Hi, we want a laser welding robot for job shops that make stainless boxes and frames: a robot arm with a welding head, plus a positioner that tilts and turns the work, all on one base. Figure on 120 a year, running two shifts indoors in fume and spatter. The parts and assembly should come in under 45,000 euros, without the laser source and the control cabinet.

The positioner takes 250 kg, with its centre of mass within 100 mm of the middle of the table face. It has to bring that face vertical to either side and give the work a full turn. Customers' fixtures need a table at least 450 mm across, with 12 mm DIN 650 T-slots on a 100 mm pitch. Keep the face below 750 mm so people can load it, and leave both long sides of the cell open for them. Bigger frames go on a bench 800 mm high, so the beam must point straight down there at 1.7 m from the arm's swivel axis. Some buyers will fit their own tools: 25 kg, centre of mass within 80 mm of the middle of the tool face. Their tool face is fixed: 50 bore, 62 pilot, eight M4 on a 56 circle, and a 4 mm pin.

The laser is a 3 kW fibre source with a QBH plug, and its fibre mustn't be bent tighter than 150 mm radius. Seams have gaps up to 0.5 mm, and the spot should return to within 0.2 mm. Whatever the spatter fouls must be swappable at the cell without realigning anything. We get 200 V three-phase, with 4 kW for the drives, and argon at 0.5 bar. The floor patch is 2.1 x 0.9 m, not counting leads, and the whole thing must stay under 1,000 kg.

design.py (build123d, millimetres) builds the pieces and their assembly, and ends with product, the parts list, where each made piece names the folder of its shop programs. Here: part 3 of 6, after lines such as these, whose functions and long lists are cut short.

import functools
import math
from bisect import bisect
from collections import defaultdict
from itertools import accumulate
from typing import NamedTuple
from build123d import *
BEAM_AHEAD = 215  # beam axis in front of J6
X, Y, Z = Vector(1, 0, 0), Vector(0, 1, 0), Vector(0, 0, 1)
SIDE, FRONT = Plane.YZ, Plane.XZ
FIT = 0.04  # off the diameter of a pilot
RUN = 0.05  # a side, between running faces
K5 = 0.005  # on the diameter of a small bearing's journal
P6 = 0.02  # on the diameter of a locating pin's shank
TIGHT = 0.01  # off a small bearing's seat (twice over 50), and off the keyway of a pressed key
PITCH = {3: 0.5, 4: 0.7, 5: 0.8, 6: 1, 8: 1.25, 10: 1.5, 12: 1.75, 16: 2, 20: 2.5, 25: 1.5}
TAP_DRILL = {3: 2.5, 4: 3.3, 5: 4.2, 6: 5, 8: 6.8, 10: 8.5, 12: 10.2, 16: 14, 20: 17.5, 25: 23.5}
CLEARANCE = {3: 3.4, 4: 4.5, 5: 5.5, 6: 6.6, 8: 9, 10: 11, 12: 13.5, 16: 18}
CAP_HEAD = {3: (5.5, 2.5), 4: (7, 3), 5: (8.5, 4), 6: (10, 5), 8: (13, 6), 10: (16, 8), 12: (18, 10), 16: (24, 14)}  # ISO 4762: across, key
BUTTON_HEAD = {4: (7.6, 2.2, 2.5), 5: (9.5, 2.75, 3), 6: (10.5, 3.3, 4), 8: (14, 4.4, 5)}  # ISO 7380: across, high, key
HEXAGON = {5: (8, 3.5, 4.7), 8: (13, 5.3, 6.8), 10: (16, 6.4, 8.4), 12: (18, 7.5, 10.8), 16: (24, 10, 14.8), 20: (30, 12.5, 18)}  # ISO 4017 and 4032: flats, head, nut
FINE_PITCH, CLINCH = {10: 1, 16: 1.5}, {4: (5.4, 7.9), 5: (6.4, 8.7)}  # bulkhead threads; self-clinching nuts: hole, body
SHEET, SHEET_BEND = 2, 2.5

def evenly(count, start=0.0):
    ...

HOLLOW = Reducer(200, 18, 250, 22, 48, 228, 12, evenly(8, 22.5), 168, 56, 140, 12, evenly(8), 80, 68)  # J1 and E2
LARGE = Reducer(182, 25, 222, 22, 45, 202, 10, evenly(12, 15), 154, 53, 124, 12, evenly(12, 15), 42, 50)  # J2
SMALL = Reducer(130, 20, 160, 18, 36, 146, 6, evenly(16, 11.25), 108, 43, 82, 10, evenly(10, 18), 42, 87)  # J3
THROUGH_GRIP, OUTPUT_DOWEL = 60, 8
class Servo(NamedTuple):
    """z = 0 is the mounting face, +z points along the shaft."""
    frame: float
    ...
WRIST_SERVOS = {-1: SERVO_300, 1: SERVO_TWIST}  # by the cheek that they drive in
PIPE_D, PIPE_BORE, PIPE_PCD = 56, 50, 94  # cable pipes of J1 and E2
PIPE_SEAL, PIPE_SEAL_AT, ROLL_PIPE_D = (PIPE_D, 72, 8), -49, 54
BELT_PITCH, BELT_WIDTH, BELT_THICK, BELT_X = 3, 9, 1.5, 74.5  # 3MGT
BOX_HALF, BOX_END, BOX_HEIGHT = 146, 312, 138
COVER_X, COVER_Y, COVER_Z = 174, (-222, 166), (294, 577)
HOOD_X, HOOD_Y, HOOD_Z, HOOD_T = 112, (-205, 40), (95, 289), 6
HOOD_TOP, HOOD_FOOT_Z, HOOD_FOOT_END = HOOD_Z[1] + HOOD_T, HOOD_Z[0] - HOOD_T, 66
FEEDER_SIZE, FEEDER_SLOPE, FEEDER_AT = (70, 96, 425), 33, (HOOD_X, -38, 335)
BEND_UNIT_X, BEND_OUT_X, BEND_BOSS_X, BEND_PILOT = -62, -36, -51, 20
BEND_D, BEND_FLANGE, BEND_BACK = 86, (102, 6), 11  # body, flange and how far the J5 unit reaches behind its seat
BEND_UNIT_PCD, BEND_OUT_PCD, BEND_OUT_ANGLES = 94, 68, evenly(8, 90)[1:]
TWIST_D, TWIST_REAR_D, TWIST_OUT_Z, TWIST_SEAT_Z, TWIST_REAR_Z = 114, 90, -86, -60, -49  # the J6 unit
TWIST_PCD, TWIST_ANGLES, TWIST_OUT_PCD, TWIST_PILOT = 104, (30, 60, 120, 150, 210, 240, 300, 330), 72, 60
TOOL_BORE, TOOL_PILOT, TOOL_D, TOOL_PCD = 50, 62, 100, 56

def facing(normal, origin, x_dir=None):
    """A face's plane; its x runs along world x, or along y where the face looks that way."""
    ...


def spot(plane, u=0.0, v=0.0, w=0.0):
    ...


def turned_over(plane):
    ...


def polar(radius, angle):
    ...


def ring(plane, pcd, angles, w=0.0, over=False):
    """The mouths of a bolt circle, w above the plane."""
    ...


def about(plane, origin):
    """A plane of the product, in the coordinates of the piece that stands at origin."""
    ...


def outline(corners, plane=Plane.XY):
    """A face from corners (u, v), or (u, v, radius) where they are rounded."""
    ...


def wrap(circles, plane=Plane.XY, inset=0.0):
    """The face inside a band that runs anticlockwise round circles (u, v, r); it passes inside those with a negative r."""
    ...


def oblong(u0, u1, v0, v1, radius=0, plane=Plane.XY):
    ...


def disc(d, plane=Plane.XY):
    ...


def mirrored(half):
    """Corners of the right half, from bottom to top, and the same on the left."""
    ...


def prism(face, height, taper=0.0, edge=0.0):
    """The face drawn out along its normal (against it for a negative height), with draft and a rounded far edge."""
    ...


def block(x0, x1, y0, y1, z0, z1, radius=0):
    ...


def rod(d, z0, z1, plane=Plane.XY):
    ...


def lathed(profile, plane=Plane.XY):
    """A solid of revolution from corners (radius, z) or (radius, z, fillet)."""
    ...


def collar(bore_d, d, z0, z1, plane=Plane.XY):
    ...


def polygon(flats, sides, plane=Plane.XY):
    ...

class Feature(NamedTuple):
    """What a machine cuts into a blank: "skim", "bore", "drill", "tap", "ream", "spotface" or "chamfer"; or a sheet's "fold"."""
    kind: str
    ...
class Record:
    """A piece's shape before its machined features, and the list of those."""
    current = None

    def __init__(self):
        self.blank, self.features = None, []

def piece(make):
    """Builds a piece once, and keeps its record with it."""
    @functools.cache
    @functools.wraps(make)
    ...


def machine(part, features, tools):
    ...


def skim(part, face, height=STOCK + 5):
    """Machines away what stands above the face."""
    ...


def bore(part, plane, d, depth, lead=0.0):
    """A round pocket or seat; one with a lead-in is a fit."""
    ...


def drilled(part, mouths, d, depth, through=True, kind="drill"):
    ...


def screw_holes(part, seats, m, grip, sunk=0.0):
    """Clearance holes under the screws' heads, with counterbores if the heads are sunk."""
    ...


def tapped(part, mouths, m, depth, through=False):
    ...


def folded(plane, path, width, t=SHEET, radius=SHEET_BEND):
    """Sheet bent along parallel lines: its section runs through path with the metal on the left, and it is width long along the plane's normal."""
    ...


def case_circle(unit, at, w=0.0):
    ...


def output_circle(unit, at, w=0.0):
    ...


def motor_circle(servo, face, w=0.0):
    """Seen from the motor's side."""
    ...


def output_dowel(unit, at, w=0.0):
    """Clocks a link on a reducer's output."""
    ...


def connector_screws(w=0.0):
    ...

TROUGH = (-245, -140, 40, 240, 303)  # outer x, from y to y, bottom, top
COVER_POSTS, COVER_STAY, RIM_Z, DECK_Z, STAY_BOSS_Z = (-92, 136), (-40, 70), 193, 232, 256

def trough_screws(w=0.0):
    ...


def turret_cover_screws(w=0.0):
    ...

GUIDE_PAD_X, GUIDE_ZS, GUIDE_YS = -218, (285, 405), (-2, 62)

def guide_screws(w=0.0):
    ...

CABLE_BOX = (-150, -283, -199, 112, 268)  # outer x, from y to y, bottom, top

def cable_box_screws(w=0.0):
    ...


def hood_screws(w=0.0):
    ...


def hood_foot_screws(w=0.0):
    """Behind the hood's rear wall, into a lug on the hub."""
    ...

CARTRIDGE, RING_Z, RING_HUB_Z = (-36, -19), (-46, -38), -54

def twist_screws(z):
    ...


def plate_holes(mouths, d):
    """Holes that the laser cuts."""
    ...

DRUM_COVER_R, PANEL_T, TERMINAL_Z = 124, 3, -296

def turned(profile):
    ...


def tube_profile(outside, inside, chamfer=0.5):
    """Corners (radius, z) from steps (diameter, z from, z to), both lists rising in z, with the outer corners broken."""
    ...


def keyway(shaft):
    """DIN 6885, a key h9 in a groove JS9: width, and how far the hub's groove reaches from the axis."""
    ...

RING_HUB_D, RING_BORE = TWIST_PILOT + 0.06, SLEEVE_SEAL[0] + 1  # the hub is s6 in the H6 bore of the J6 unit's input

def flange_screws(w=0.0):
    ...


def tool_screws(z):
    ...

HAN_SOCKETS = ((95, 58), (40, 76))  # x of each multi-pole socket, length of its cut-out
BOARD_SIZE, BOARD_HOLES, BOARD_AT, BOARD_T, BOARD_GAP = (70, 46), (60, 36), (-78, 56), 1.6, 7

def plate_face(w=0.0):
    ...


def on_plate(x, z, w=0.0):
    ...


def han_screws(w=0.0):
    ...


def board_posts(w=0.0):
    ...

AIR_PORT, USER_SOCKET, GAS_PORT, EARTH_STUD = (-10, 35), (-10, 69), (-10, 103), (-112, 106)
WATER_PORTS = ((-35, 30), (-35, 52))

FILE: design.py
@piece
def make_connector_plate():
    with BuildPart() as part:
        extrude(oblong(-BOX_HALF + 3, BOX_HALF - 3, -BOX_HEIGHT + 2, -2, 4, plate_face()), PANEL_T)
        plate_holes(connector_screws(), CLEARANCE[5])
        for x, length in HAN_SOCKETS:
            extrude(oblong(-17, 17, -length / 2, length / 2, 2, on_plate(x, BOX_HEIGHT / 2)), PANEL_T, mode=Mode.SUBTRACT)
        plate_holes(han_screws(), CLINCH[4][0])
        plate_holes([on_plate(*port) for port in (AIR_PORT, USER_SOCKET, GAS_PORT)], 16.4)
        plate_holes([on_plate(*port) for port in WATER_PORTS], 10.4)
        plate_holes([on_plate(*EARTH_STUD)], CLEARANCE[5])
        tapped(part, board_posts(), 3, PANEL_T, through=True)
    return part.part


@piece
def make_battery_board():
    """Joins two lithium cells to the encoders through diodes."""
    (w, h), (a, b) = BOARD_SIZE, BOARD_HOLES
    with BuildPart() as part:
        extrude(oblong(-w / 2, w / 2, -h / 2, h / 2), BOARD_T)
        plate_holes([spot(Plane.XY, i * a / 2, j * b / 2) for i in (-1, 1) for j in (-1, 1)], 3.2)
    return part.part


HOSE_GLANDS = ((-200, -92, 46), (-205, -18, 38))  # on the trough's lid: x, y, hose


@piece
def make_trough_lid():
    top = Plane.XY.offset(TROUGH[4])
    with BuildPart() as part:
        extrude(oblong(TROUGH[0], -120, TROUGH[1], TROUGH[2], 10, top), SHEET)
        plate_holes(trough_screws(), CLEARANCE[5])
        for x, y, d in HOSE_GLANDS:
            plate_holes([spot(top, x, y)], d + 6)
    return part.part


TURRET_CHIN = [(COVER_Y[0], 404), (-142, COVER_Z[0] + 4)]
CONDUIT_AT, CONDUIT_D = (42, -52), 42


@piece
def make_turret_cover():
    left, path = -68, [(COVER_Y[1], COVER_Z[0]), (COVER_Y[1], COVER_Z[1]), (COVER_Y[0], COVER_Z[1]), *TURRET_CHIN]
    top = Plane.XY.offset(COVER_Z[1])
    with BuildPart() as part:
        add(folded(SIDE.offset(left), path, COVER_X - SHEET - left))
        extrude(outline([(-90, -260), (-12, -260), (-12, -44, 6), (-90, 10)], Plane.XY.offset(200)), 400, mode=Mode.SUBTRACT)
        plate_holes([spot(top, *CONDUIT_AT)], CONDUIT_D + 6)
        plate_holes([spot(top, x, y) for x in (125, 150) for y in (-70, 45)] + [spot(top, *COVER_STAY), spot(top, 25, 100), spot(top, 5, -70)], 9)
    return part.part


@piece
def make_turret_cover_side():
    bend = SHEET + SHEET_BEND
    corners = [(COVER_Y[1], COVER_Z[0]), (COVER_Y[1], COVER_Z[1], bend), (COVER_Y[0], COVER_Z[1], bend), (*TURRET_CHIN[0], bend), TURRET_CHIN[1], (TURRET_CHIN[1][0] + 4, COVER_Z[0])]
    with BuildPart() as part:
        extrude(outline(corners, SIDE.offset(COVER_X - SHEET)), SHEET)
        plate_holes(turret_cover_screws(), CLEARANCE[6])
    return part.part


GUIDE_Y, GUIDE_LEG_X = (-40, 100), -294


def guard_screws(w=0.0):
    return [facing(way, (GUIDE_LEG_X + 10, y + way.Y * w, z)) for way, y in zip((-Y, Y), GUIDE_Y) for z in (GUIDE_ZS[0] - 2, GUIDE_ZS[1] + 2)]


@piece
def make_harness_guide():
    (front, rear), bottom = GUIDE_Y, GUIDE_ZS[0] - 16
    with BuildPart() as part:
        add(folded(Plane.XY.offset(bottom), [(GUIDE_LEG_X, front), (GUIDE_PAD_X, front), (GUIDE_PAD_X, rear), (GUIDE_LEG_X, rear)], GUIDE_ZS[1] + 16 - bottom, PANEL_T, 3))
        plate_holes(guide_screws(), CLEARANCE[5])
        plate_holes(guard_screws(), CLINCH[4][0])
    return part.part


@piece
def make_hose_guard():
    front, rear = GUIDE_Y[0] - SHEET, GUIDE_Y[1] + SHEET
    with BuildPart() as part:
        add(folded(Plane.XY.offset(230), [(-238, rear), (-302, rear), (-302, front), (-238, front)], 230))
        plate_holes(guard_screws(), CLEARANCE[4])
    return part.part


@piece
def make_cable_box_lid():
    with BuildPart() as part:
        extrude(oblong(CABLE_BOX[1] + 3, CABLE_BOX[2] - 1, CABLE_BOX[3] + 3, CABLE_BOX[4] - 3, 8, SIDE.offset(CABLE_BOX[0])), -SHEET)
        plate_holes(cable_box_screws(), CLEARANCE[5])
    return part.part


HOLDER_AT, ARCH_D = (58, -105), 44
FEEDER = Plane(FEEDER_AT, (0, *polar(1, -FEEDER_SLOPE)), X)  # x runs down the box, z out from the hood


def holder_screws(w=0.0):
    return [facing(Z, (HOLDER_AT[0], HOLDER_AT[1] + j * 37, HOOD_TOP + w)) for j in (-1, 1)]


def feeder_screws(w=0.0):
    """From inside the hood."""
    return [turned_over(spot(FEEDER, u, -36, -w)) for u in (50, 82)]


def feeder_cover_screws(w=0.0):
    return [spot(FEEDER, u, 0, FEEDER_SIZE[0] + w) for u in (112, 250)]


@piece
def make_hood_top():
    with BuildPart() as part:
        extrude(outline([(-60, HOOD_Y[1]), (-60, -200, 10), (-32, -254, 6), (32, -254, 6), (60, HOOD_Y[0], 10), (HOOD_X, HOOD_Y[0], 14), (HOOD_X, HOOD_Y[1], 14)], Plane.XY.offset(HOOD_Z[1])), HOOD_T)
        plate_holes(hood_screws(), CLEARANCE[8])
        plate_holes([facing(Z, (*HOLDER_AT, HOOD_Z[1]))], ARCH_D + 4)
        tapped(part, holder_screws(), 5, HOOD_T, through=True)
    return part.part


@piece
def make_hood_wall():
    (front, rear), (bottom, top) = HOOD_Y, HOOD_Z
    with BuildPart() as part:
        add(folded(Plane.XY.offset(bottom), [(89, front), (HOOD_X, front), (HOOD_X, rear), (-30, rear)], top - bottom, PANEL_T, 11))
        add(block(50, 130, front - 20, -105, bottom - 20, 134, 0), mode=Mode.SUBTRACT)
        plate_holes(feeder_screws(), CLEARANCE[6])
        plate_holes([facing(X, (HOOD_X, y, z)) for y, z in ((-172, 270), (-34, 270), (-164, 152), (-86, 108))], 7)
    return part.part


@piece
def make_hood_foot():
    """Stands the rear wall on the elbow's hub, under the feeder's weight."""
    with BuildPart() as part:
        extrude(oblong(-30, 36, HOOD_Y[1] - PANEL_T, HOOD_FOOT_END, 3, Plane.XY.offset(HOOD_FOOT_Z)), HOOD_T)
        plate_holes(hood_foot_screws(), CLEARANCE[8])
    return part.part


@piece
def make_hood_ridge():
    """The slanted junction cover behind the fibre's holder."""
    with BuildPart() as part:
        add(folded(SIDE.offset(-45), [(HOOD_Y[1] - 6, HOOD_TOP), (HOOD_Y[1] - 6, 345), (-10, 374), (-52, 322), (-52, HOOD_TOP)], 145))
    return part.part


@piece
def make_feeder_tray():
    width, depth, length = FEEDER_SIZE
    along = Plane(FEEDER.from_local_coords((0, depth / 2 - SHEET, 0)), FEEDER.x_dir, -FEEDER.y_dir)
    with BuildPart() as part:
        add(folded(along, [(0, width - 2 * SHEET), (0, 0), (length, 0), (length, width - 2 * SHEET)], depth - 2 * SHEET))
        plate_holes(feeder_screws(), CLEARANCE[6])
        plate_holes([feeder_outlet()], 16)
        plate_holes(feeder_end_screws(), CLEARANCE[5])
        extrude(oblong(360, 400, WIRE_INLET[1] - 6, WIRE_INLET[1] + 6, 5, FEEDER), SHEET, mode=Mode.SUBTRACT)  # for the wire's conduit
    return part.part


def feeder_outlet(w=0.0):
    return Plane(FEEDER.from_local_coords((-w, 0, FEEDER_SIZE[0] / 2)), FEEDER.y_dir, -FEEDER.x_dir)


def feeder_end_screws(w=0.0):
    return [spot(feeder_outlet(w), -24, v) for v in (-17, 17)]


WIRE_INLET = (280, 32, 22)


def wire_inlet(w=0.0):
    """Where the filler wire enters the feed unit, from behind."""
    return Plane(FEEDER.from_local_coords(WIRE_INLET), FEEDER.y_dir, FEEDER.x_dir).offset(w)


def feeder_inlet():
    """Where the feeder's lead enters, from below."""
    return Plane(FEEDER.from_local_coords((190, -FEEDER_SIZE[1] / 2, 24)), FEEDER.x_dir, -FEEDER.y_dir)


def feeder_knobs():
    width, depth, _ = FEEDER_SIZE
    return [spot(FEEDER, 372, 0, width), Plane(FEEDER.from_local_coords((135, -depth / 2, width / 2 + 8)), FEEDER.x_dir, -FEEDER.y_dir)]

FEEDER_WINDOWS = ((32, 88, -22, 30), (168, 204, 8, 32))  # over the feed rolls and the pressure scale


@piece
def make_feeder_cover():
    width, depth, length = FEEDER_SIZE
    across = Plane(FEEDER.origin, FEEDER.y_dir, FEEDER.x_dir)
    with BuildPart() as part:
        add(folded(across, [(depth / 2, 0.5), (depth / 2, width), (-depth / 2, width), (-depth / 2, 0.5)], length))
        plate_holes(feeder_cover_screws(), CLEARANCE[5])
        plate_holes([*feeder_knobs(), feeder_inlet()], 10)
        for window in FEEDER_WINDOWS:
            extrude(oblong(*window, 3, FEEDER.offset(width)), -SHEET, mode=Mode.SUBTRACT)
        extrude(oblong(310, 410, 12, 54, 3, Plane(FEEDER.from_local_coords((0, 4 - depth / 2, 0)), FEEDER.x_dir, -FEEDER.y_dir)), 8, mode=Mode.SUBTRACT)
    return part.part


# ---------------------------------------------------------------- welding head, about the beam at the height of the tool face
BODY_TOP, BODY_BOTTOM, BODY_HALF, LID_T, WEAVE_FLOOR = -10, -73, 50, 6, -40
LID_TOP, WEAVE_MOTOR_Y, STAND_TOP, WEAVE_FRAME = BODY_TOP + LID_T, 76, 40, 56
BARREL_TOP, BLOCK_HALF, BLOCK_BOTTOM, HOLDER_BOTTOM, NOZZLE_END, TIP_END = 113, 35, -176, -209, -350, -385
NOZZLE_THROAT, WIRE_ARM_Z, WIRE_POST = -270, -279, (-66, 0)
COLLIMATOR_SEAT, SPLITTER_SEAT, FOCUS_SEAT, LENS_MOUNT, FOCAL_LENGTH, NOZZLE_SPIGOT = 30, -129, -150, 20, 250, 12
# The wedge leads the focus round a circle. With the weave off, its servo parks it on the wire's side: that is the tool point, 20 under the tip
WEAVE_R = 1
TOOL_POINT = Vector(-WEAVE_R, 0, FOCUS_SEAT - 5 - FOCAL_LENGTH)
# The beam's tube is shut off from belt and bearings by two labyrinths, and purge air leaves it through them and over the drawer
LABYRINTH_GAP, UPPER_LABYRINTH, LOWER_LABYRINTH = 0.3, (43, -25, -15), 38
WEDGE_BYPASS = (27, 10, 8)  # circle, diameter and depth of the three notches that lead purge air round the wedge
PURGE_AT, PURGE_DS, PURGE_MOUTH = polar(26, 225), (6, 5.5), (14, 3)  # the air's way past splitter and focus lens, drilled from both ends, and the pocket that opens each end into the bore
LID_PILOT, LID_END, WEAVE_PLATE_Y, WEAVE_TAKE_UP = 44, 41, (43, 108), 2  # the collimator's seat; the lid, and the motor's sliding plate behind it
RETAINER_BORE, RETAINER_D, RETAINER_T, RETAINER_PCD, RETAINER_EAR = 48.5, 62, 1, 64, 3.5  # over the outer rings of the weave bearings
LID_SEAL_T, PULLEY_PRESS = 3, (0.03, 0.05)  # the sponge strip, unsqueezed; s6 in the weave pulleys' H7 bores
DRAWER_W, DRAWER_FLOOR, DRAWER_END = 48, -186, -46  # the cover glass's drawer
GLASS_SEAT, GLASS_D, GLASS_T, APERTURE = -183.2, 34, 2, 25
GLASS_SEAL, GLASS_GROOVE, GLASS_RING = (28, 2), (2.7, 1.6), (36, 1.5, 5)  # O-ring; width and depth of its groove; thread, pitch and height of the retaining ring
HEAD_SLANT = [(212, BODY_BOTTOM - 1), (262, BODY_BOTTOM - 1), (262, -36)]
LEAD_GLAND, CAMERA_GLAND = (133, -52), (134, -100)


def on_head(points, z, way=Z):
    return [facing(way, (x, y, z)) for x, y in points]


LID_SCREWS = [(0, -43), *((i * 43, y) for i in (-1, 1) for y in (-8, 32))]
WEAVE_PLATE_SCREWS = [(i * 42, y) for i in (-1, 1) for y in (56, 94)]
HEAD_DOWEL, LID_DOWELS, BLOCK_DOWELS, HOLDER_DOWELS = 4, [(-43, 12), (43, 12)], [(0, -28), (0, 28)], [(-29, 16), (29, 16)]  # they keep the optics on one axis
RETAINER_SCREWS = [polar(RETAINER_PCD / 2, a) for a in evenly(3, 90)]
BLOCK_SCREWS = [(i * 27, j * 27) for i in (-1, 1) for j in (-1, 1)]
CAMERA_SCREWS = [(i * 31, y) for i in (-1, 1) for y in (122, 146)]
BARREL_SCREWS = [polar(27, a) for a in evenly(4)]
SOCKET_SCREWS = [polar(19, a) for a in evenly(4, 45)]
STAND_SCREWS = [(x, WEAVE_MOTOR_Y + y) for x, y in (polar(21, a) for a in (0, 180))]
WEAVE_SCREWS = [(i * 22, WEAVE_MOTOR_Y + j * 22) for i in (-1, 1) for j in (-1, 1)]
HOLDER_SCREWS = [(i * 31.5, j * 8) for i in (-1, 1) for j in (-1, 1)]
CAMERA_FEET, CAMERA_SEAT, CAMERA_STEP = ((0, 112), (0, 134)), -125, (36, -110)  # the housing is narrower below its step
VALVE_SCREWS, VALVE_Z = ((-24, 46), (24, 46)), (-219, -172)


def dowel_holes(part, points, z, way, depth=7):
    drilled(part, on_head(points, z, way), HEAD_DOWEL, depth, through=False, kind="ream")


def spare_screws():
    """They close the holes for a second lead's clip."""
    return [facing(X, (BODY_HALF, y, z)) for y, z in ((0, -45), (12, -52))]


def belt_room_vent():
    return facing(-X, (-BODY_HALF, WEAVE_MOTOR_Y, -22))


def purge_inlet():
    """Under the collimating lens."""
    return facing(Vector(*polar(1, 135)), (*polar(33, 135), 4), Z)


def head_tool_screws(w=0.0):
    return [about(m, Vector(0, -BEAM_AHEAD, 0)) for m in tool_screws(-w)]


@piece
def make_head_body():
    """Bracket and weaving housing in one."""
    plan = mirrored([(BODY_HALF, -BODY_HALF, BODY_HALF - 6), (BODY_HALF, 135, 20), (39, 175, 40), (39, BEAM_AHEAD + 39, 12)])
    step = [(-60, BODY_TOP), (110, BODY_TOP), (110, 10), (-60, 10)]
    tool = facing(Z, (0, BEAM_AHEAD, 0))
    with BuildPart() as part:
        extrude(outline(plan, Plane.XY.offset(BODY_BOTTOM)), 4 - BODY_BOTTOM)
        for cut in (step, HEAD_SLANT):
            extrude(outline(cut, SIDE), 60, both=True, mode=Mode.SUBTRACT)
        extrude(wrap([(0, 0, 36), (0, WEAVE_MOTOR_Y, 28)], Plane.XY.offset(WEAVE_FLOOR)), 40, mode=Mode.SUBTRACT)
        bore(part, Plane.XY.offset(WEAVE_FLOOR), 52 - 2 * TIGHT, 14, lead=0.5)
        bore(part, Plane.XY.offset(WEAVE_FLOOR - 14), 48, 2)
        bore(part, Plane.XY.offset(WEAVE_FLOOR - 16), LOWER_LABYRINTH + 2 * LABYRINTH_GAP, WEAVE_FLOOR - 16 - BODY_BOTTOM)
        tapped(part, on_head(RETAINER_SCREWS, WEAVE_FLOOR), 3, 10)
        tapped(part, [belt_room_vent()], 6, 23, through=True)
        bore(part, tool.offset(4), TOOL_PILOT, 4, lead=0.5)
        bore(part, facing(-Z, (0, BEAM_AHEAD, BODY_BOTTOM)), 68, -BODY_BOTTOM - 9)
        bore(part, tool, 44, 9)
        screw_holes(part, head_tool_screws(9), 4, 9)
        drilled(part, [spot(tool, 0, -TOOL_PCD / 2)], 4, 9, kind="ream")
        tapped(part, on_head(LID_SCREWS, BODY_TOP), 4, 9)
        tapped(part, on_head(WEAVE_PLATE_SCREWS, BODY_TOP), 5, 11)
        dowel_holes(part, LID_DOWELS, BODY_TOP, Z, 11)
        dowel_holes(part, BLOCK_DOWELS, BODY_BOTTOM, -Z)
        screw_holes(part, on_head(BLOCK_SCREWS, -53), 5, 20, sunk=53 + BODY_TOP)
        screw_holes(part, on_head(CAMERA_SCREWS, -13), 5, 60, sunk=17)
        drilled(part, [facing(-Z, (14, LEAD_GLAND[0], BODY_BOTTOM))], 10, 26, through=False)
        drilled(part, [facing(X, (BODY_HALF, *LEAD_GLAND))], TAP_DRILL[10], 36, through=False)
        tapped(part, [facing(X, (BODY_HALF, *LEAD_GLAND))], 10, 12)
        tapped(part, spare_screws(), 4, 9)
    return part.part


@piece
def make_bearing_retainer():
    """Keeps the weave bearings in their seat when the warm body lets go of them."""
    r, floor = RETAINER_D / 2, Plane.XY.offset(WEAVE_FLOOR)
    with BuildPart() as part:
        extrude(wrap([c for x, y in RETAINER_SCREWS for c in ((x, y, RETAINER_EAR), (0, 0, r))], floor), RETAINER_T)
        plate_holes([floor], RETAINER_BORE)
        plate_holes(on_head(RETAINER_SCREWS, WEAVE_FLOOR), CLEARANCE[3])
    return part.part


@piece
def make_weave_lid():
    """Dowelled to the body; it centres the collimator over the cell."""
    top = Plane.XY.offset(LID_TOP)
    with BuildPart() as part:
        extrude(outline(mirrored([(BODY_HALF, -BODY_HALF, BODY_HALF - 6), (BODY_HALF, LID_END, 1)]), top), -LID_T)
        plate_holes([top], LID_PILOT - 4)
        bore(part, top, LID_PILOT, LID_T, lead=0.3)
        drilled(part, on_head(LID_DOWELS, LID_TOP), HEAD_DOWEL, LID_T, kind="ream")
        screw_holes(part, on_head(LID_SCREWS + BARREL_SCREWS, LID_TOP), 4, LID_T)
    return part.part


@piece
def make_weave_plate():
    """Carries the weave motor; its slots tension the belt while the lid is off."""
    r = CLEARANCE[5] / 2
    with BuildPart() as part:
        extrude(oblong(-BODY_HALF, BODY_HALF, *WEAVE_PLATE_Y, 3, Plane.XY.offset(BODY_TOP)), LID_T)
        plate_holes(on_head([(0, WEAVE_MOTOR_Y)], BODY_TOP), 32)
        add([block(x - r, x + r, y - r - WEAVE_TAKE_UP, y + r + WEAVE_TAKE_UP, BODY_TOP, LID_TOP, r) for x, y in WEAVE_PLATE_SCREWS], mode=Mode.SUBTRACT)
        screw_holes(part, on_head(STAND_SCREWS, BODY_TOP, -Z), 4, LID_T)
    return part.part


def collimator_clamp():
    return facing(-X, (-33, 0, 16))


def optics_clamps():
    """On the mounts of the splitter and the focus lens."""
    return [facing(X, (BLOCK_HALF, 0, z)) for z in (SPLITTER_SEAT + 42, FOCUS_SEAT - 14)]


BARREL_RECESSES = ((-11, 11, 33, 47, -24), (-19, -11, 56, 76, -21))  # the scale's window and the slot over it: x, z and the y of the floor


@piece
def make_collimator():
    end = UPPER_LABYRINTH[1] + 1
    outside = [(UPPER_LABYRINTH[0] - 2 * LABYRINTH_GAP, end, BODY_TOP), (LID_PILOT - FIT, BODY_TOP, LID_TOP), (66, LID_TOP, 22), (56, 22, 46), (61, 46, 82), (66, 82, 102), (50, 102, BARREL_TOP)]
    with BuildPart() as part:
        add(turned(tube_profile(outside, [(38, end, COLLIMATOR_SEAT), (32, COLLIMATOR_SEAT, 70), (24, 70, BARREL_TOP)])))
        for x0, x1, z0, z1, floor in BARREL_RECESSES:
            skim(part, oblong(x0, x1, z0, z1, 3.5, facing(-Y, (0, floor, 0))), 12)
        tapped(part, on_head(BARREL_SCREWS, LID_TOP, -Z), 4, 9)
        tapped(part, on_head(SOCKET_SCREWS, BARREL_TOP), 4, 9)
        tapped(part, [collimator_clamp()], 4, 15, through=True)
        tapped(part, [purge_inlet()], 6, 15, through=True)
    return part.part


def socket_cover_screws(w=0.0):
    return [facing(X * s, (s * (36 + w), -24, z)) for s in (-1, 1) for z in (125, 168, 211)]


def fibre_clamp_screws(w=0.0):
    return [facing(-Y, (0, -38 - w, z)) for z in (194, 204, 214)]


@piece
def make_socket_cover():
    with BuildPart() as part:
        add(folded(Plane.XY.offset(111), [(-38, 30), (-38, -40), (38, -40), (38, 30)], 113))
        plate_holes(socket_cover_screws() + fibre_clamp_screws(), CLEARANCE[4])
    return part.part


STAND_FLANGE = (60, 5)


def stand_screw():
    """It closes the hole for a lead's clip."""
    return facing(X, (WEAVE_FRAME / 2, WEAVE_MOTOR_Y - 18, 22))


@piece
def make_motor_stand():
    half, (flange, thick), top = WEAVE_FRAME / 2, STAND_FLANGE, facing(Z, (0, WEAVE_MOTOR_Y, STAND_TOP))
    with BuildPart() as part:
        extrude(oblong(-half, half, -half, half, 4, top), LID_TOP - STAND_TOP)
        extrude(oblong(-flange / 2, flange / 2, -flange / 2, flange / 2, 4, top), -thick)
        bore(part, top, 32, STAND_TOP - LID_TOP)
        tapped(part, on_head(WEAVE_SCREWS, STAND_TOP), 4, 9)
        tapped(part, on_head(STAND_SCREWS, LID_TOP, -Z) + [stand_screw()], 4, 9)
    return part.part


WEAVE_TEETH, WEAVE_BELT_Z, WEAVE_BORES = (27, 54), -36.5, (10, 43)  # on the motor and on the cell
CELL_COLLAR, SPINDLE_SCREW_Z, MOTOR_FLAT = WEAVE_BELT_Z + BELT_WIDTH + 1, 24, 3.5


@piece
def make_weave_cell():
    """Spins the wedge that circles the beam; its toothed ring is pressed up to the collar."""
    low, end, (_, floor, top) = WEAVE_FLOOR - 14, BODY_BOTTOM + 2, UPPER_LABYRINTH
    outside = [(LOWER_LABYRINTH, end, low), (40 + 2 * K5, low, WEAVE_FLOOR), (WEAVE_BORES[1] + PULLEY_PRESS[1], WEAVE_FLOOR, CELL_COLLAR), (49, CELL_COLLAR, top)]
    with BuildPart() as part:
        add(turned(tube_profile(outside, [(28, end, -30), (32, -30, floor), UPPER_LABYRINTH])))
        for mouth in ring(Plane.XY, WEDGE_BYPASS[0], evenly(3), floor):
            bore(part, mouth, *WEDGE_BYPASS[1:])
    return part.part


@piece
def make_weave_spindle():
    """Reaches from the weave motor's shaft down to the pulley, which is pressed on."""
    end, top = WEAVE_BELT_Z - 1, STAND_TOP - 6
    with BuildPart() as part:
        add(turned(tube_profile([(WEAVE_BORES[0] + PULLEY_PRESS[0], end, CELL_COLLAR), (18, CELL_COLLAR, top)], [(0, end, top)])))
        drilled(part, [Plane.XY.offset(top)], 8, 24, through=False, kind="ream")
        tapped(part, [facing(X, (9, 0, SPINDLE_SCREW_Z))], 4, 6, through=True)
    return part.part


PORT_Z, INDICATOR_SCREWS = -104, ((-8, -150), (16, -150))


def indicator_screws(w=0.0):
    return [facing(-X, (-BLOCK_HALF - w, y, z)) for y, z in INDICATOR_SCREWS]


def block_front_screw():
    """It closes the hole for a cross-jet's bracket."""
    return facing(-Y, (25, -BLOCK_HALF, -156))


@piece
def make_optics_block():
    top = Plane.XY.offset(BODY_BOTTOM)
    with BuildPart() as part:
        extrude(oblong(-BLOCK_HALF, BLOCK_HALF, -BLOCK_HALF, BLOCK_HALF, 5, top), BLOCK_BOTTOM - BODY_BOTTOM)
        bore(part, top, 42, BODY_BOTTOM - SPLITTER_SEAT, lead=0.5)
        bore(part, Plane.XY.offset(SPLITTER_SEAT), 34, SPLITTER_SEAT - FOCUS_SEAT)
        bore(part, facing(-Z, (0, 0, BLOCK_BOTTOM)), 42, FOCUS_SEAT - BLOCK_BOTTOM, lead=0.5)
        for mouth, d in zip(on_head([PURGE_AT], BODY_BOTTOM) + on_head([PURGE_AT], BLOCK_BOTTOM, -Z), PURGE_DS):
            bore(part, mouth, *PURGE_MOUTH)
            drilled(part, [mouth.offset(-PURGE_MOUTH[1])], d, (BODY_BOTTOM - BLOCK_BOTTOM) / 2, through=False)
        tapped(part, optics_clamps(), 4, 15, through=True)
        tapped(part, on_head(BLOCK_SCREWS, BODY_BOTTOM), 5, 12)
        tapped(part, on_head(HOLDER_SCREWS, BLOCK_BOTTOM, -Z), 4, 9)
        dowel_holes(part, BLOCK_DOWELS, BODY_BOTTOM, Z)
        dowel_holes(part, HOLDER_DOWELS, BLOCK_BOTTOM, -Z)
        drilled(part, [facing(Y, (0, BLOCK_HALF, PORT_Z))], 22, 20)
        tapped(part, [facing(-Y, (0, -BLOCK_HALF, PORT_Z))], 20, 18, through=True)
        tapped(part, [*indicator_screws(), block_front_screw()], 4, 9)
    return part.part


@piece
def make_camera_housing():
    side = [(BLOCK_HALF, BODY_BOTTOM), (155, BODY_BOTTOM), (155, -130), (112, -138, 40), (52, VALVE_Z[1]), (BLOCK_HALF, VALVE_Z[1])]
    with BuildPart() as part:
        extrude(outline(side, SIDE), 42, both=True)
        add(block(-22, 22, BLOCK_HALF + 8, 146, PORT_Z - 15, BODY_BOTTOM, 10), mode=Mode.SUBTRACT)
        for way in (-1, 1):
            skim(part, oblong(20, 175, *sorted((way * CAMERA_STEP[1], way * -190)), 10, facing(X * way, (way * CAMERA_STEP[0], 0, 0))))
        tapped(part, on_head(CAMERA_SCREWS, BODY_BOTTOM), 5, 12)
        drilled(part, [facing(-Y, (0, BLOCK_HALF, PORT_Z))], 22, 9)
        tapped(part, [facing(-X, (-42, *CAMERA_GLAND))], 10, 21, through=True)
        screw_holes(part, on_head(CAMERA_FEET, CAMERA_SEAT, -Z), 3, PORT_Z - 15 - CAMERA_SEAT, sunk=20)
        tapped(part, on_head(VALVE_SCREWS, VALVE_Z[1], -Z), 4, 10)
    return part.part


def threaded(d, pitch, z0, z1, male, plane=Plane.XY):
    """A thread on a turned piece's axis, or on a stud."""
    Record.current.features.append(Feature("thread", plane.offset(z1), d, z1 - z0, {"pitch": pitch, "male": male}))


@piece
def make_glass_holder():
    half = DRAWER_W / 2
    with BuildPart() as part:
        add(turned(tube_profile([(76, HOLDER_BOTTOM, BLOCK_BOTTOM)], [(36, HOLDER_BOTTOM, DRAWER_FLOOR), (DRAWER_W - 2, DRAWER_FLOOR, BLOCK_BOTTOM)], 0.3)))
        threaded(36, 1.5, HOLDER_BOTTOM, DRAWER_FLOOR, False)
        skim(part, outline(mirrored([(half, -56, 10), (half, half, half)]), Plane.XY.offset(DRAWER_FLOOR)), BLOCK_BOTTOM - DRAWER_FLOOR + 1)
        screw_holes(part, on_head(HOLDER_SCREWS, HOLDER_BOTTOM + 5, -Z), 4, 28, sunk=5)
        dowel_holes(part, HOLDER_DOWELS, BLOCK_BOTTOM, Z)
        tapped(part, [gas_inlet()], 6, 21, through=True)
        tapped(part, [drawer_screw(38)], 3, 38 - half + 0.5, through=True)
        skim(part, oblong(-12, 12, -BLOCK_BOTTOM - 1, -HOLDER_BOTTOM + 1, plane=facing(-X, (WIRE_ARM_FACE, 0, 0))))
        tapped(part, wire_arm_screws(), 4, 9)
        drilled(part, wire_arm_dowels(), HEAD_DOWEL, 7, through=False, kind="ream")
    return part.part


def drawer_screw(radius):
    return facing(X, (radius, 0, (DRAWER_FLOOR + BLOCK_BOTTOM) / 2))


DRAWER_HALF = DRAWER_W / 2 - 0.1


@piece
def make_glass_drawer():
    """Draws out to the front by its two finger notches. Seal, glass and retaining ring all lie under its top face, so nothing drags."""
    top, seat, (thread, pitch, _) = Plane.XY.offset(BLOCK_BOTTOM - 0.1), Plane.XY.offset(GLASS_SEAT), GLASS_RING
    (wide, deep), middle, ring_seat = GLASS_GROOVE, sum(GLASS_SEAL), GLASS_SEAT + GLASS_T + 0.3
    with BuildPart() as part:
        extrude(outline(mirrored([(DRAWER_HALF, DRAWER_END, 2), (DRAWER_HALF, DRAWER_HALF, DRAWER_HALF)]), top), DRAWER_FLOOR - top.origin.Z)
        add([rod(12, DRAWER_FLOOR, BLOCK_BOTTOM, spot(Plane.XY, i * (DRAWER_HALF + 3), DRAWER_END + 9)) for i in (-1, 1)], mode=Mode.SUBTRACT)
        bore(part, top, thread - pitch, top.origin.Z - GLASS_SEAT)
        bore(part, seat, APERTURE, GLASS_SEAT - DRAWER_FLOOR)
        machine(part, [Feature("groove", seat, middle, deep, {"width": wide})], [collar(middle - wide, middle + wide, -deep, 0, seat)])
        add(rod(thread, ring_seat, BLOCK_BOTTOM), mode=Mode.SUBTRACT)
        threaded(thread, pitch, ring_seat, top.origin.Z, False)
    return part.part


def gas_inlet():
    return facing(Vector(*polar(1, 135)), (*polar(38, 135), -192), Z)


@piece
def make_nozzle():
    top = HOLDER_BOTTOM
    outside = [(14.5, NOZZLE_END), (15, NOZZLE_END + 0.5), (15, -330), (19, -290), (25, -262), (35, -246), (35, top - 0.5), (34.5, top),
               (16.5, top), (16.5, top + 4), (18, top + 4), (18, top + NOZZLE_SPIGOT - 1), (17, top + NOZZLE_SPIGOT)]
    inside = [(12.5, top + NOZZLE_SPIGOT), (12.5, NOZZLE_THROAT), (8, NOZZLE_THROAT - 2.7), (8, NOZZLE_END + 18), (9.2, NOZZLE_END + 18), (9.2, NOZZLE_END + 14), (10, NOZZLE_END + 14), (10, NOZZLE_END)]
    with BuildPart() as part:
        add(turned(outside + inside))
        threaded(36, 1.5, top + 4, top + NOZZLE_SPIGOT, True)
        threaded(20, 1.5, NOZZLE_END, NOZZLE_END + 14, False)
        drilled(part, [facing(Vector(*polar(1, a)), (*polar(35, a), -237), Z) for a in (-40, 140)], 5, 5, through=False)  # for a hook spanner
    return part.part


@piece
def make_nozzle_tip():
    top = NOZZLE_END
    outside = [(8, TIP_END), (13, TIP_END + 12), (13, top - 14), (16, top - 12), (16, top), (8.5, top), (8.5, top + 4), (10, top + 4), (10, top + 11), (9, top + 12)]
    with BuildPart() as part:
        add(turned(outside + [(6, top + 12), (6, TIP_END)]))
        threaded(20, 1.5, top + 4, top + 12, True)
    return part.part


WIRE_ARM_FACE, WIRE_ARM_T = -37, 8  # the flat on the glass holder that carries the arm, 2 clear of the nozzle; thickness of the arm's leg
WIRE_PLATE = (-15, 8, -7, 15, 3)  # the top of the guide's holder, about its post: from x to x, from y to y, corner radius


def wire_arm_screws(w=0.0):
    return [facing(-X, (WIRE_ARM_FACE - w, 0, z)) for z in (-188.5, -197.5)]


def wire_arm_dowels(w=0.0):
    return [facing(-X, (WIRE_ARM_FACE - w, 0, z)) for z in (-181.5, -204.5)]


@piece
def make_wire_arm():
    """Dowelled to the side of the glass holder, so that the nozzle comes off without it; the pocket under its foot sets the filler wire's guide."""
    x0, x1, y0, y1, radius = WIRE_PLATE
    with BuildPart() as part:
        extrude(oblong(-86, WIRE_ARM_FACE, -14, 20, 4, Plane.XY.offset(WIRE_ARM_Z - 2)), 12)
        add(block(WIRE_ARM_FACE - WIRE_ARM_T, WIRE_ARM_FACE, -9, 9, WIRE_ARM_Z, BLOCK_BOTTOM))
        skim(part, oblong(x0 - RUN, x1 + RUN, -y1 - RUN, -y0 + RUN, radius, facing(-Z, (*WIRE_POST, WIRE_ARM_Z))), 3)
        drilled(part, on_head([WIRE_POST], WIRE_ARM_Z + 10), 8.5, 10)
        screw_holes(part, wire_arm_screws(WIRE_ARM_T), 4, WIRE_ARM_T)
        drilled(part, wire_arm_dowels(WIRE_ARM_T), HEAD_DOWEL, WIRE_ARM_T, kind="ream")
    return part.part


def indicator_face(w=0.0):
    return facing(-Y, (-48, -44 - w, -130))


@piece
def make_indicator_bracket():
    with BuildPart() as part:
        add(folded(Plane.XY.offset(-162), [(-72, -44), (-BLOCK_HALF, -44), (-BLOCK_HALF, 26)], 62, PANEL_T, 3))
        plate_holes(indicator_screws(), CLEARANCE[4])
        plate_holes([spot(indicator_face(), -12, v) for v in (-20, 20)], CLEARANCE[4])
    return part.part


# ---------------------------------------------------------------- bought: fasteners
def shank(m, length):
    return [(0, -length), (m / 2 - 0.4, -length), (m / 2, 0.4 - length), (m / 2, 0)]


@piece
def make_cap_screw(m, length):
    across, key = CAP_HEAD[m]
    with BuildPart() as part:
        add(lathed([*shank(m, length), (across / 2, 0), (across / 2, 0.9 * m), (across / 2 - 0.1 * m, m), (0, m)]))
        extrude(polygon(key, 6, Plane.XY.offset(m)), -0.55 * m, mode=Mode.SUBTRACT)
    return part.part


@piece
def make_button_screw(m, length):
    across, high, key = BUTTON_HEAD[m]
    with BuildPart() as part:
        add(lathed([*shank(m, length), (across / 2, 0), (across / 2, 0.15 * high), (0.3 * across, high, 0.25 * across), (0, high)]))
        extrude(polygon(key, 6, Plane.XY.offset(high)), -0.65 * high, mode=Mode.SUBTRACT)
    return part.part


def hexagon(flats, high):
    cone = lathed([(0, 0), (flats / 2, 0), (0.6 * flats, 0.06 * flats), (0.6 * flats, high - 0.06 * flats), (flats / 2, high), (0, high)])
    return prism(polygon(flats, 6), high) & cone


@piece
def make_bolt(m, length):
    with BuildPart() as part:
        add([lathed([*shank(m, length), (0, 0)]), hexagon(*HEXAGON[m][:2])])
    return part.part


@piece
def make_nut(m, thin=False):
    with BuildPart() as part:
        add(hexagon(HEXAGON[m][0], m / 2 if thin else HEXAGON[m][2]))
        add(rod(m, 0, 2 * m), mode=Mode.SUBTRACT)
    return part.part


@piece
def make_clinch_nut(m):
    hole, body = CLINCH[m]
    with BuildPart() as part:
        add([collar(m, hole, -0.9, 0), collar(m, body, 0, 2)])
    return part.part


@piece
def make_stay(length):
    """A hexagon spacer that hangs from z = 0, tapped M8 above, with a long M8 stud below."""
    with BuildPart() as part:
        add([prism(polygon(13, 6), -length), rod(8, -length - 28, -length)])
        tapped(part, [Plane.XY], 8, 18)
        threaded(8, PITCH[8], -length - 28, -length, True)
    return part.part


@piece
def make_o_ring(bore_d, cord):
    with BuildPart() as part:
        Torus((bore_d + cord) / 2, cord / 2)
    return part.part


@piece
def make_set_screw(m, length):
    with BuildPart() as part:
        add(lathed([*shank(m, length), (0, 0)]))
        extrude(polygon(m / 2, 6), -m / 2, mode=Mode.SUBTRACT)
    return part.part


CONE_TIP = 0.5  # radius of the flat on a cone point


@piece
def make_cone_screw(m, length):
    with BuildPart() as part:
        add(lathed([(0, -length), (CONE_TIP, -length), (m / 2, m / 2 - CONE_TIP - length), (m / 2, 0), (0, 0)]))
        extrude(polygon(m / 2, 6), -m / 2, mode=Mode.SUBTRACT)
    return part.part


@piece
def make_thumb_screw(m, length):
    with BuildPart() as part:
        add(lathed([*shank(m, length), (2 * m, 0, 0.5), (2 * m, 3.5, 0.5), (0, 3.5)]))
    return part.part


@piece
def make_ring(bore_d, d, height):
    """A washer, spacer, pin, bearing ring or glass, standing on z = 0."""
    with BuildPart() as part:
        add(collar(bore_d, d, 0, height) if bore_d else rod(d, 0, height))
    return part.part


@piece
def make_diamond_pin(d, length):
    """A round shank under a head that is relieved to two lands: it locates along y, and gives 0.1 either way along x."""
    land, top = d / 5, Plane.XY.offset(length / 2)
    rhombus = outline(mirrored([(land / 2, -d / 2), (0.4 * d, 0), (land / 2, d / 2)]), top)
    with BuildPart() as part:
        extrude(disc(d + P6), length / 2)
        extrude(disc(d - FIT, top), length / 2)
        chamfer(part.edges().group_by(Axis.Z)[-1], 0.5)
        extrude(disc(2 * d, top).cut(rhombus), length / 2, dir=Z, mode=Mode.SUBTRACT)
    return part.part


@piece
def make_spring_pin(d, length):
    """Drawn a little larger than its drilled hole, in which it springs."""
    with BuildPart() as part:
        add(collar(0.6 * d, d + 0.08, 0, length))
        add(block(0, d, -0.1, 0.1, 0, length), mode=Mode.SUBTRACT)
    return part.part


@piece
def make_seal(shaft, d, width):
    """A radial shaft seal, tight in its bore, with its lip drawn into the shaft."""
    r, rim = shaft / 2, d / 2 + 0.3
    with BuildPart() as part:
        add(lathed([(r + 1, width), (rim, width), (rim, 0), (rim - 1.2, 0), (rim - 1.2, width - 1.5), (r + 2, width - 1.5), (r + 1.4, 0.5), (r + 0.5, 0.5), (r - 0.3, 1.3)]))
    return part.part


@piece
def make_sealing_cap(d, width):
    """A cup, whose rubber rim is tight in its bore."""
    rim = d / 2 + 0.25
    with BuildPart() as part:
        add(lathed([(rim - 1.2, 0), (rim, 0), (rim, width), (0, width), (0, width - 1.2), (rim - 1.2, width - 1.2)]))
    return part.part


@piece
def make_race(bore_d, d, width, outer):
    """One ring of a bearing; the outer one holds the rolling elements."""
    part_line = bore_d + 0.32 * (d - bore_d)
    gap = RUN * outer
    groove = [(part_line / 2 + gap, 0), (part_line / 2 + gap, 0.3 * width + gap), (part_line / 2 + gap - 0.06 * (d - bore_d), 0.3 * width + gap),
              (part_line / 2 + gap - 0.06 * (d - bore_d), 0.7 * width - gap), (part_line / 2 + gap, 0.7 * width - gap), (part_line / 2 + gap, width)]
    with BuildPart() as part:
        add(lathed([*groove, ((d if outer else bore_d) / 2, width), ((d if outer else bore_d) / 2, 0)]))
    return part.part


@piece
def make_plug(thread, length, across, high):
    """A threaded plug with a hexagon socket."""
    with BuildPart() as part:
        add(lathed([*shank(thread, length), (across / 2, 0), (across / 2, high, 1), (0, high)]))
        extrude(polygon(thread // 2, 6, Plane.XY.offset(high)), -high, mode=Mode.SUBTRACT)
    return part.part


@piece
def make_buffer():
    with BuildPart() as part:
        add(lathed([*shank(6, 8), (7.5, 0), (7.5, 24, 3), (0, 24)]))
    return part.part


# ---------------------------------------------------------------- bought: servo motors, each as frame with stator, rotor, brake and encoder
def rotor_room(servo):
    return 0.56 * servo.frame, -servo.stator + 8, -servo.flange - 4


def plug_points(servo):
    """The keyed sockets of the power and the encoder lead; both face along x."""
    big = servo.frame > 100
    return ((servo.frame / 2 + (24 if big else 10 * (servo not in WRIST_SERVOS.values())), 0, -servo.stator + (22 if big else 12)),
            (0.31 * servo.frame + (20 if big else 10), 0, -servo.stator - servo.brake - servo.encoder / 2))


@piece
def make_stator(servo):
    half, (room, rear, front), (x, _, z) = servo.frame / 2, rotor_room(servo), plug_points(servo)[0]
    with BuildPart() as part:
        extrude(oblong(-half, half, -half, half, 0.18 * servo.frame if half > 50 else 6), -servo.flange)
        extrude(polygon(servo.frame - 4, 8), -servo.stator)
        for k in range(5):
            extrude(polygon(servo.frame, 8, Plane.XY.offset(-servo.flange - 4 - k * (servo.stator - servo.flange - 10) / 4)), -4)
        add([rod(servo.pilot - FIT, 0, servo.pilot_t), block(0, x, -half / 3, half / 3, z - half / 3.5, z + half / 3.5, 2)])
        add([rod(room, rear, front), rod(servo.shaft + 2 * RUN, -servo.stator, servo.pilot_t)], mode=Mode.SUBTRACT)
        if servo in WRIST_SERVOS.values():
            tapped(part, ring(Plane.XY, servo.pcd, evenly(4, 45)), servo.screw, servo.flange, through=True)
        else:
            screw_holes(part, motor_circle(servo, Plane.XY, servo.flange), servo.screw, servo.flange)
    return part.part


def shaft_key(shaft, z0, z1, floor=0, less=0.0):
    width, reach = keyway(shaft)
    half = (width - FIT - less) / 2
    return block(floor, reach - 0.2, -half, half, z0, z1)


@piece
def make_rotor(servo):
    room, rear, front = rotor_room(servo)
    with BuildPart() as part:
        add([rod(servo.shaft - 0.02, 6 - servo.stator - servo.brake - servo.encoder, servo.shaft_length), rod(room - 1, rear + RUN, front - RUN)])
        if servo.brake:
            add(shaft_key(servo.shaft, max(6, servo.shaft_length - 24), servo.shaft_length - 2))
        else:
            add(block(MOTOR_FLAT, servo.shaft, -servo.shaft, servo.shaft, 8, servo.shaft_length), mode=Mode.SUBTRACT)
    return part.part


@piece
def make_brake(servo):
    with BuildPart() as part:
        extrude(polygon(0.9 * servo.frame, 8, Plane.XY.offset(-servo.stator)), -servo.brake)
        add(rod(servo.shaft + 1, -300, 0), mode=Mode.SUBTRACT)
    return part.part


@piece
def make_encoder(servo):
    top, (x, _, z) = -servo.stator - servo.brake, plug_points(servo)[1]
    with BuildPart() as part:
        add(prism(disc(0.62 * servo.frame, Plane.XY.offset(top)), -servo.encoder, edge=3))
        add(block(0, x, -0.12 * servo.frame, 0.12 * servo.frame, z - 7, z + 7, 1.5))
        add(rod(servo.shaft + 1, top - servo.encoder + 4, 0), mode=Mode.SUBTRACT)
    return part.part


WEAVE_SERVO = Servo(WEAVE_FRAME, 6, 54, 0, 14, 32, 2, 62, 4, 8, 26)


def weave_motor_section(plane=Plane.XY):
    half = WEAVE_FRAME / 2
    return outline(mirrored([(17, -half), (17, -17, 4), (half, -17), (half, 17), (17, 17, 4), (17, half)]), plane)


@piece
def make_weave_encoder():
    top = -WEAVE_SERVO.stator
    with BuildPart() as part:
        extrude(weave_motor_section(Plane.XY.offset(top)), -WEAVE_SERVO.encoder)
        add(rod(WEAVE_SERVO.shaft + 1, top - WEAVE_SERVO.encoder + 4, top), mode=Mode.SUBTRACT)
    return part.part


@piece
def make_weave_stator():
    half, (room, rear, front) = WEAVE_FRAME / 2, rotor_room(WEAVE_SERVO)
    with BuildPart() as part:
        extrude(oblong(-half, half, -half, half, 3), -WEAVE_SERVO.flange)
        extrude(weave_motor_section(), -WEAVE_SERVO.stator)
        add(rod(WEAVE_SERVO.pilot - FIT, 0, WEAVE_SERVO.pilot_t))
        add([rod(room, rear, front), rod(8 + 2 * RUN, -WEAVE_SERVO.stator, 3)], mode=Mode.SUBTRACT)
        screw_holes(part, [facing(-Z, (x, y - WEAVE_MOTOR_Y, -WEAVE_SERVO.flange)) for x, y in WEAVE_SCREWS], 4, WEAVE_SERVO.flange)
    return part.part


# ---------------------------------------------------------------- bought: reducers, each as case, main bearings, seal, output and input
def main_bearing(unit):
    """Outside diameter, width, and where the two stand."""
    width = (unit.front + unit.back) // 5
    return (unit.out_d + unit.pilot) / 2 + 2, width, (1 - unit.back, unit.front - 7 - width)


@piece
def make_reducer_case(unit):
    race, width, (_, front) = main_bearing(unit)
    nose = unit.pilot - FIT
    lip = [(race / 2, front + width + 2), (race / 2 - 2, front + width + 2), (race / 2 - 2, front + width), (race / 2, front + width)]  # takes the front bearing's thrust
    with BuildPart() as part:
        add(lathed([(race / 2 - 2, -unit.back), (nose / 2 - 0.5, -unit.back), (nose / 2, 0.5 - unit.back), (nose / 2, 0), (unit.flange_d / 2, 0), (unit.flange_d / 2, unit.flange_t),
                    (nose / 2, unit.flange_t), (nose / 2, unit.front), (race / 2, unit.front), *lip, (race / 2, 1 - unit.back), (race / 2 - 2, 1 - unit.back)]))
        screw_holes(part, case_circle(unit, Plane.XY, unit.flange_t), unit.case_m, unit.flange_t)
    return part.part


@piece
def make_reducer_output(unit):
    race, width, (rear, front) = main_bearing(unit)
    r, hub = (unit.out_d - FIT) / 2, unit.hub / 2
    with BuildPart() as part:
        add(lathed([(hub, -unit.back + 1), (r, -unit.back + 1), (r, rear + width + RUN), (race / 2 - 0.5, rear + width + RUN), (race / 2 - 0.5, front - RUN), (r, front - RUN),
                    (r, unit.out_z - 0.5), (r - 0.5, unit.out_z), (hub, unit.out_z), (hub, 6 + RUN), (hub + 2.5, 6 + RUN), (hub + 2.5, -RUN), (hub, -RUN)]))
        if unit.through:
            seats = [turned_over(m) for m in output_circle(unit, Plane.XY, -THROUGH_GRIP)]
            screw_holes(part, seats, unit.out_m, THROUGH_GRIP, sunk=unit.back + unit.out_z - THROUGH_GRIP)
        else:
            tapped(part, output_circle(unit, Plane.XY), unit.out_m, 2 * unit.out_m + 2)
        if unit in (LARGE, SMALL):
            drilled(part, output_dowel(unit, Plane.XY), OUTPUT_DOWEL, 10, through=False, kind="ream")
        if unit == HOLLOW:
            bore(part, Plane.XY.offset(unit.out_z), 106, 6)
            tapped(part, ring(Plane.XY, PIPE_PCD, evenly(3, 22.5), unit.out_z - 6), 5, 12)
    return part.part


@piece
def make_reducer_input(unit, spur):
    r = unit.hub / 2 - RUN
    inner = [(r, 0), (r + 2, 0), (r + 2, 6), (r, 6), (r, unit.front - 6)]
    with BuildPart() as part:
        if spur:
            bore_r, flange_r = (PIPE_D + 6 if unit == HOLLOW else ROLL_PIPE_D + 2) / 2, spur.pcd / 2 + spur.screw + 1
            add(lathed([(bore_r, -spur.at - 6), (spur.bore / 2 - 0.02, -spur.at - 6), (spur.bore / 2 - 0.02, -spur.at), (flange_r, -spur.at), (flange_r, -spur.at + 8), (r, -spur.at + 8), *inner, (bore_r, unit.front - 6)]))
            tapped(part, ring(Plane.XY, spur.pcd, evenly(6), -spur.at, over=True), spur.screw, 8, through=True)
        else:
            start, (width, reach) = 9 - unit.motor, keyway(22)
            add(lathed([(11, start), (r, start), *inner, (0, unit.front - 6), (0, 46 - unit.motor), (11, 46 - unit.motor)]))
            add(block(0, reach, -width / 2, width / 2, start, 46 - unit.motor), mode=Mode.SUBTRACT)
    return part.part


BEND_STACK, BEND_RING = BEND_OUT_X - BEND_UNIT_X, 39


def bend_screws(seat, pcd, angles):
    return ring(seat, pcd, angles, -BEND_FLANGE[1], over=True)

@piece
def make_bend_case():
    """The strain-wave unit of J5, size 25, 37 deep: z = 0 is its flange's seat, +z points to the wrist."""
    r, inner, (flange, thick), nose = (BEND_D - FIT) / 2, BEND_RING, BEND_FLANGE, BEND_STACK - 3
    with BuildPart() as part:
        add(lathed([(inner, -BEND_BACK), (r, -BEND_BACK), (r, -thick), (flange / 2, -thick), (flange / 2, 0), (r, 0), (r, nose - 0.5), (r - 0.5, nose),
                    (inner, nose), (inner, 16 + RUN), (inner + 2, 16 + RUN), (inner + 2, 8 - RUN), (inner, 8 - RUN)]))
        screw_holes(part, bend_screws(Plane.XY, BEND_UNIT_PCD, evenly(8, 22.5)), 4, thick)
    return part.part


@piece
def make_bend_output():
    r, pilot = BEND_RING - RUN, (BEND_PILOT - FIT) / 2
    with BuildPart() as part:
        add(lathed([(8, -BEND_BACK), (r, -BEND_BACK), (r, 8), (r + 1.5, 8), (r + 1.5, 16), (r, 16), (r, BEND_STACK), (pilot, BEND_STACK), (pilot, BEND_STACK + 3), (0, BEND_STACK + 3),
                    (0, 2 + RUN), (13, 2 + RUN), (13, -6 - RUN), (8, -6 - RUN)]))
        screw_holes(part, bend_screws(Plane.XY, BEND_OUT_PCD, BEND_OUT_ANGLES), 4, BEND_STACK + BEND_FLANGE[1], sunk=BEND_BACK - BEND_FLANGE[1])
    return part.part


@piece
def make_bend_input():
    end = -BELT_X - BELT_WIDTH - 1 - BEND_UNIT_X
    with BuildPart() as part:
        add([lathed([(0, end), (3.99, end), (3.99, -BEND_BACK), (8 - RUN, -BEND_BACK), (8 - RUN, -6), (12.5, -6), (12.5, 2), (0, 2)]), shaft_key(8, end + 1, -BEND_BACK)])
    return part.part


TWIST_GRIP, TWIST_RING, TWIST_HUB = 17, 44, 33


@piece
def make_twist_case():
    """The large-bore cycloidal unit of J6, 37 deep, about the wrist centre."""
    r, rear, front, hub, inner = (TWIST_D - FIT) / 2, TWIST_REAR_D / 2, TWIST_OUT_Z + 0.5, TWIST_HUB, TWIST_RING
    with BuildPart() as part:
        add(lathed([(hub, TWIST_REAR_Z), (rear, TWIST_REAR_Z), (rear, TWIST_SEAT_Z), (r - 0.5, TWIST_SEAT_Z), (r, TWIST_SEAT_Z - 0.5), (r, front), (inner, front),
                    (inner, -82 - RUN), (inner + 3, -82 - RUN), (inner + 3, -72 + RUN), (inner, -72 + RUN), (inner, -64), (hub, -64), (hub, -58 - RUN), (hub + 3, -58 - RUN), (hub + 3, -52 + RUN), (hub, -52 + RUN)]))
        screw_holes(part, twist_screws(TWIST_SEAT_Z - TWIST_GRIP), 4, TWIST_GRIP, sunk=TWIST_SEAT_Z - TWIST_GRIP - front)
    return part.part


@piece
def make_twist_output():
    """Its bore is wider than the input's, whose end stands on a tube while the ring gear is pressed in."""
    r, pilot = TWIST_RING - RUN, TWIST_PILOT / 2
    with BuildPart() as part:
        add(lathed([(pilot, TWIST_OUT_Z), (r, TWIST_OUT_Z), (r, -82), (r + 2.5, -82), (r + 2.5, -72), (r, -72), (r, -65), (TWIST_HUB, -65), (TWIST_HUB, -70), (pilot, -70)]))
        tapped(part, flange_screws(), 4, 10)
    return part.part


@piece
def make_twist_input():
    r, pilot, inside, top = TWIST_HUB - RUN, TWIST_PILOT / 2, RING_BORE / 2, RING_Z[0] - 1.5
    with BuildPart() as part:
        add(lathed([(inside, -69), (r, -69), (r, -58), (r + 2.5, -58), (r + 2.5, -52), (r, -52), (r, top), (pilot, top), (pilot, RING_HUB_Z), (inside, RING_HUB_Z)]))
    return part.part


# ---------------------------------------------------------------- bought: belts, pulleys and bevel gears
def pulley_radius(teeth):
    return round(teeth * BELT_PITCH / math.tau - 0.38, 2)


def pulley_screw(bore_d, hub):
    """The top of the set screw, opposite the key: in the hub, or, where that is too short, sunk under the roots of the teeth."""
    return facing(-X, (-bore_d / 2 - 4, 0, -1 - hub / 2 if hub > 5 else BELT_WIDTH / 2))


@piece
def make_pulley(teeth, bore_d, hub):
    """3MGT with two flanges, a keyway and a set screw; the belt runs from z = 0, and the hub lies behind it."""
    r, wide, seat, (width, reach) = pulley_radius(teeth), BELT_WIDTH + 0.4, bore_d / 2, keyway(bore_d)
    boss, wall = (seat + 4, 4) if hub > 5 else (7, r - seat)
    with BuildPart() as part:
        add(lathed([(seat, -1 - hub), (boss, -1 - hub), (boss, -1), (r + 2.5, -1), (r + 2.5, -0.2), (r, -0.2), (r, wide - 0.2), (r + 2.5, wide - 0.2), (r + 2.5, wide + 0.6), (seat, wide + 0.6)]))
        add([rod(1.8, 0, BELT_WIDTH, m) for m in ring(Plane.XY, 2 * r - 0.6, evenly(teeth))], mode=Mode.SUBTRACT)
        add(block(0, reach, -width / 2, width / 2, -1 - hub, wide + 1), mode=Mode.SUBTRACT)
        tapped(part, [pulley_screw(bore_d, hub).offset(wall - 4)], 3, wall + 0.5, through=True)
    return part.part
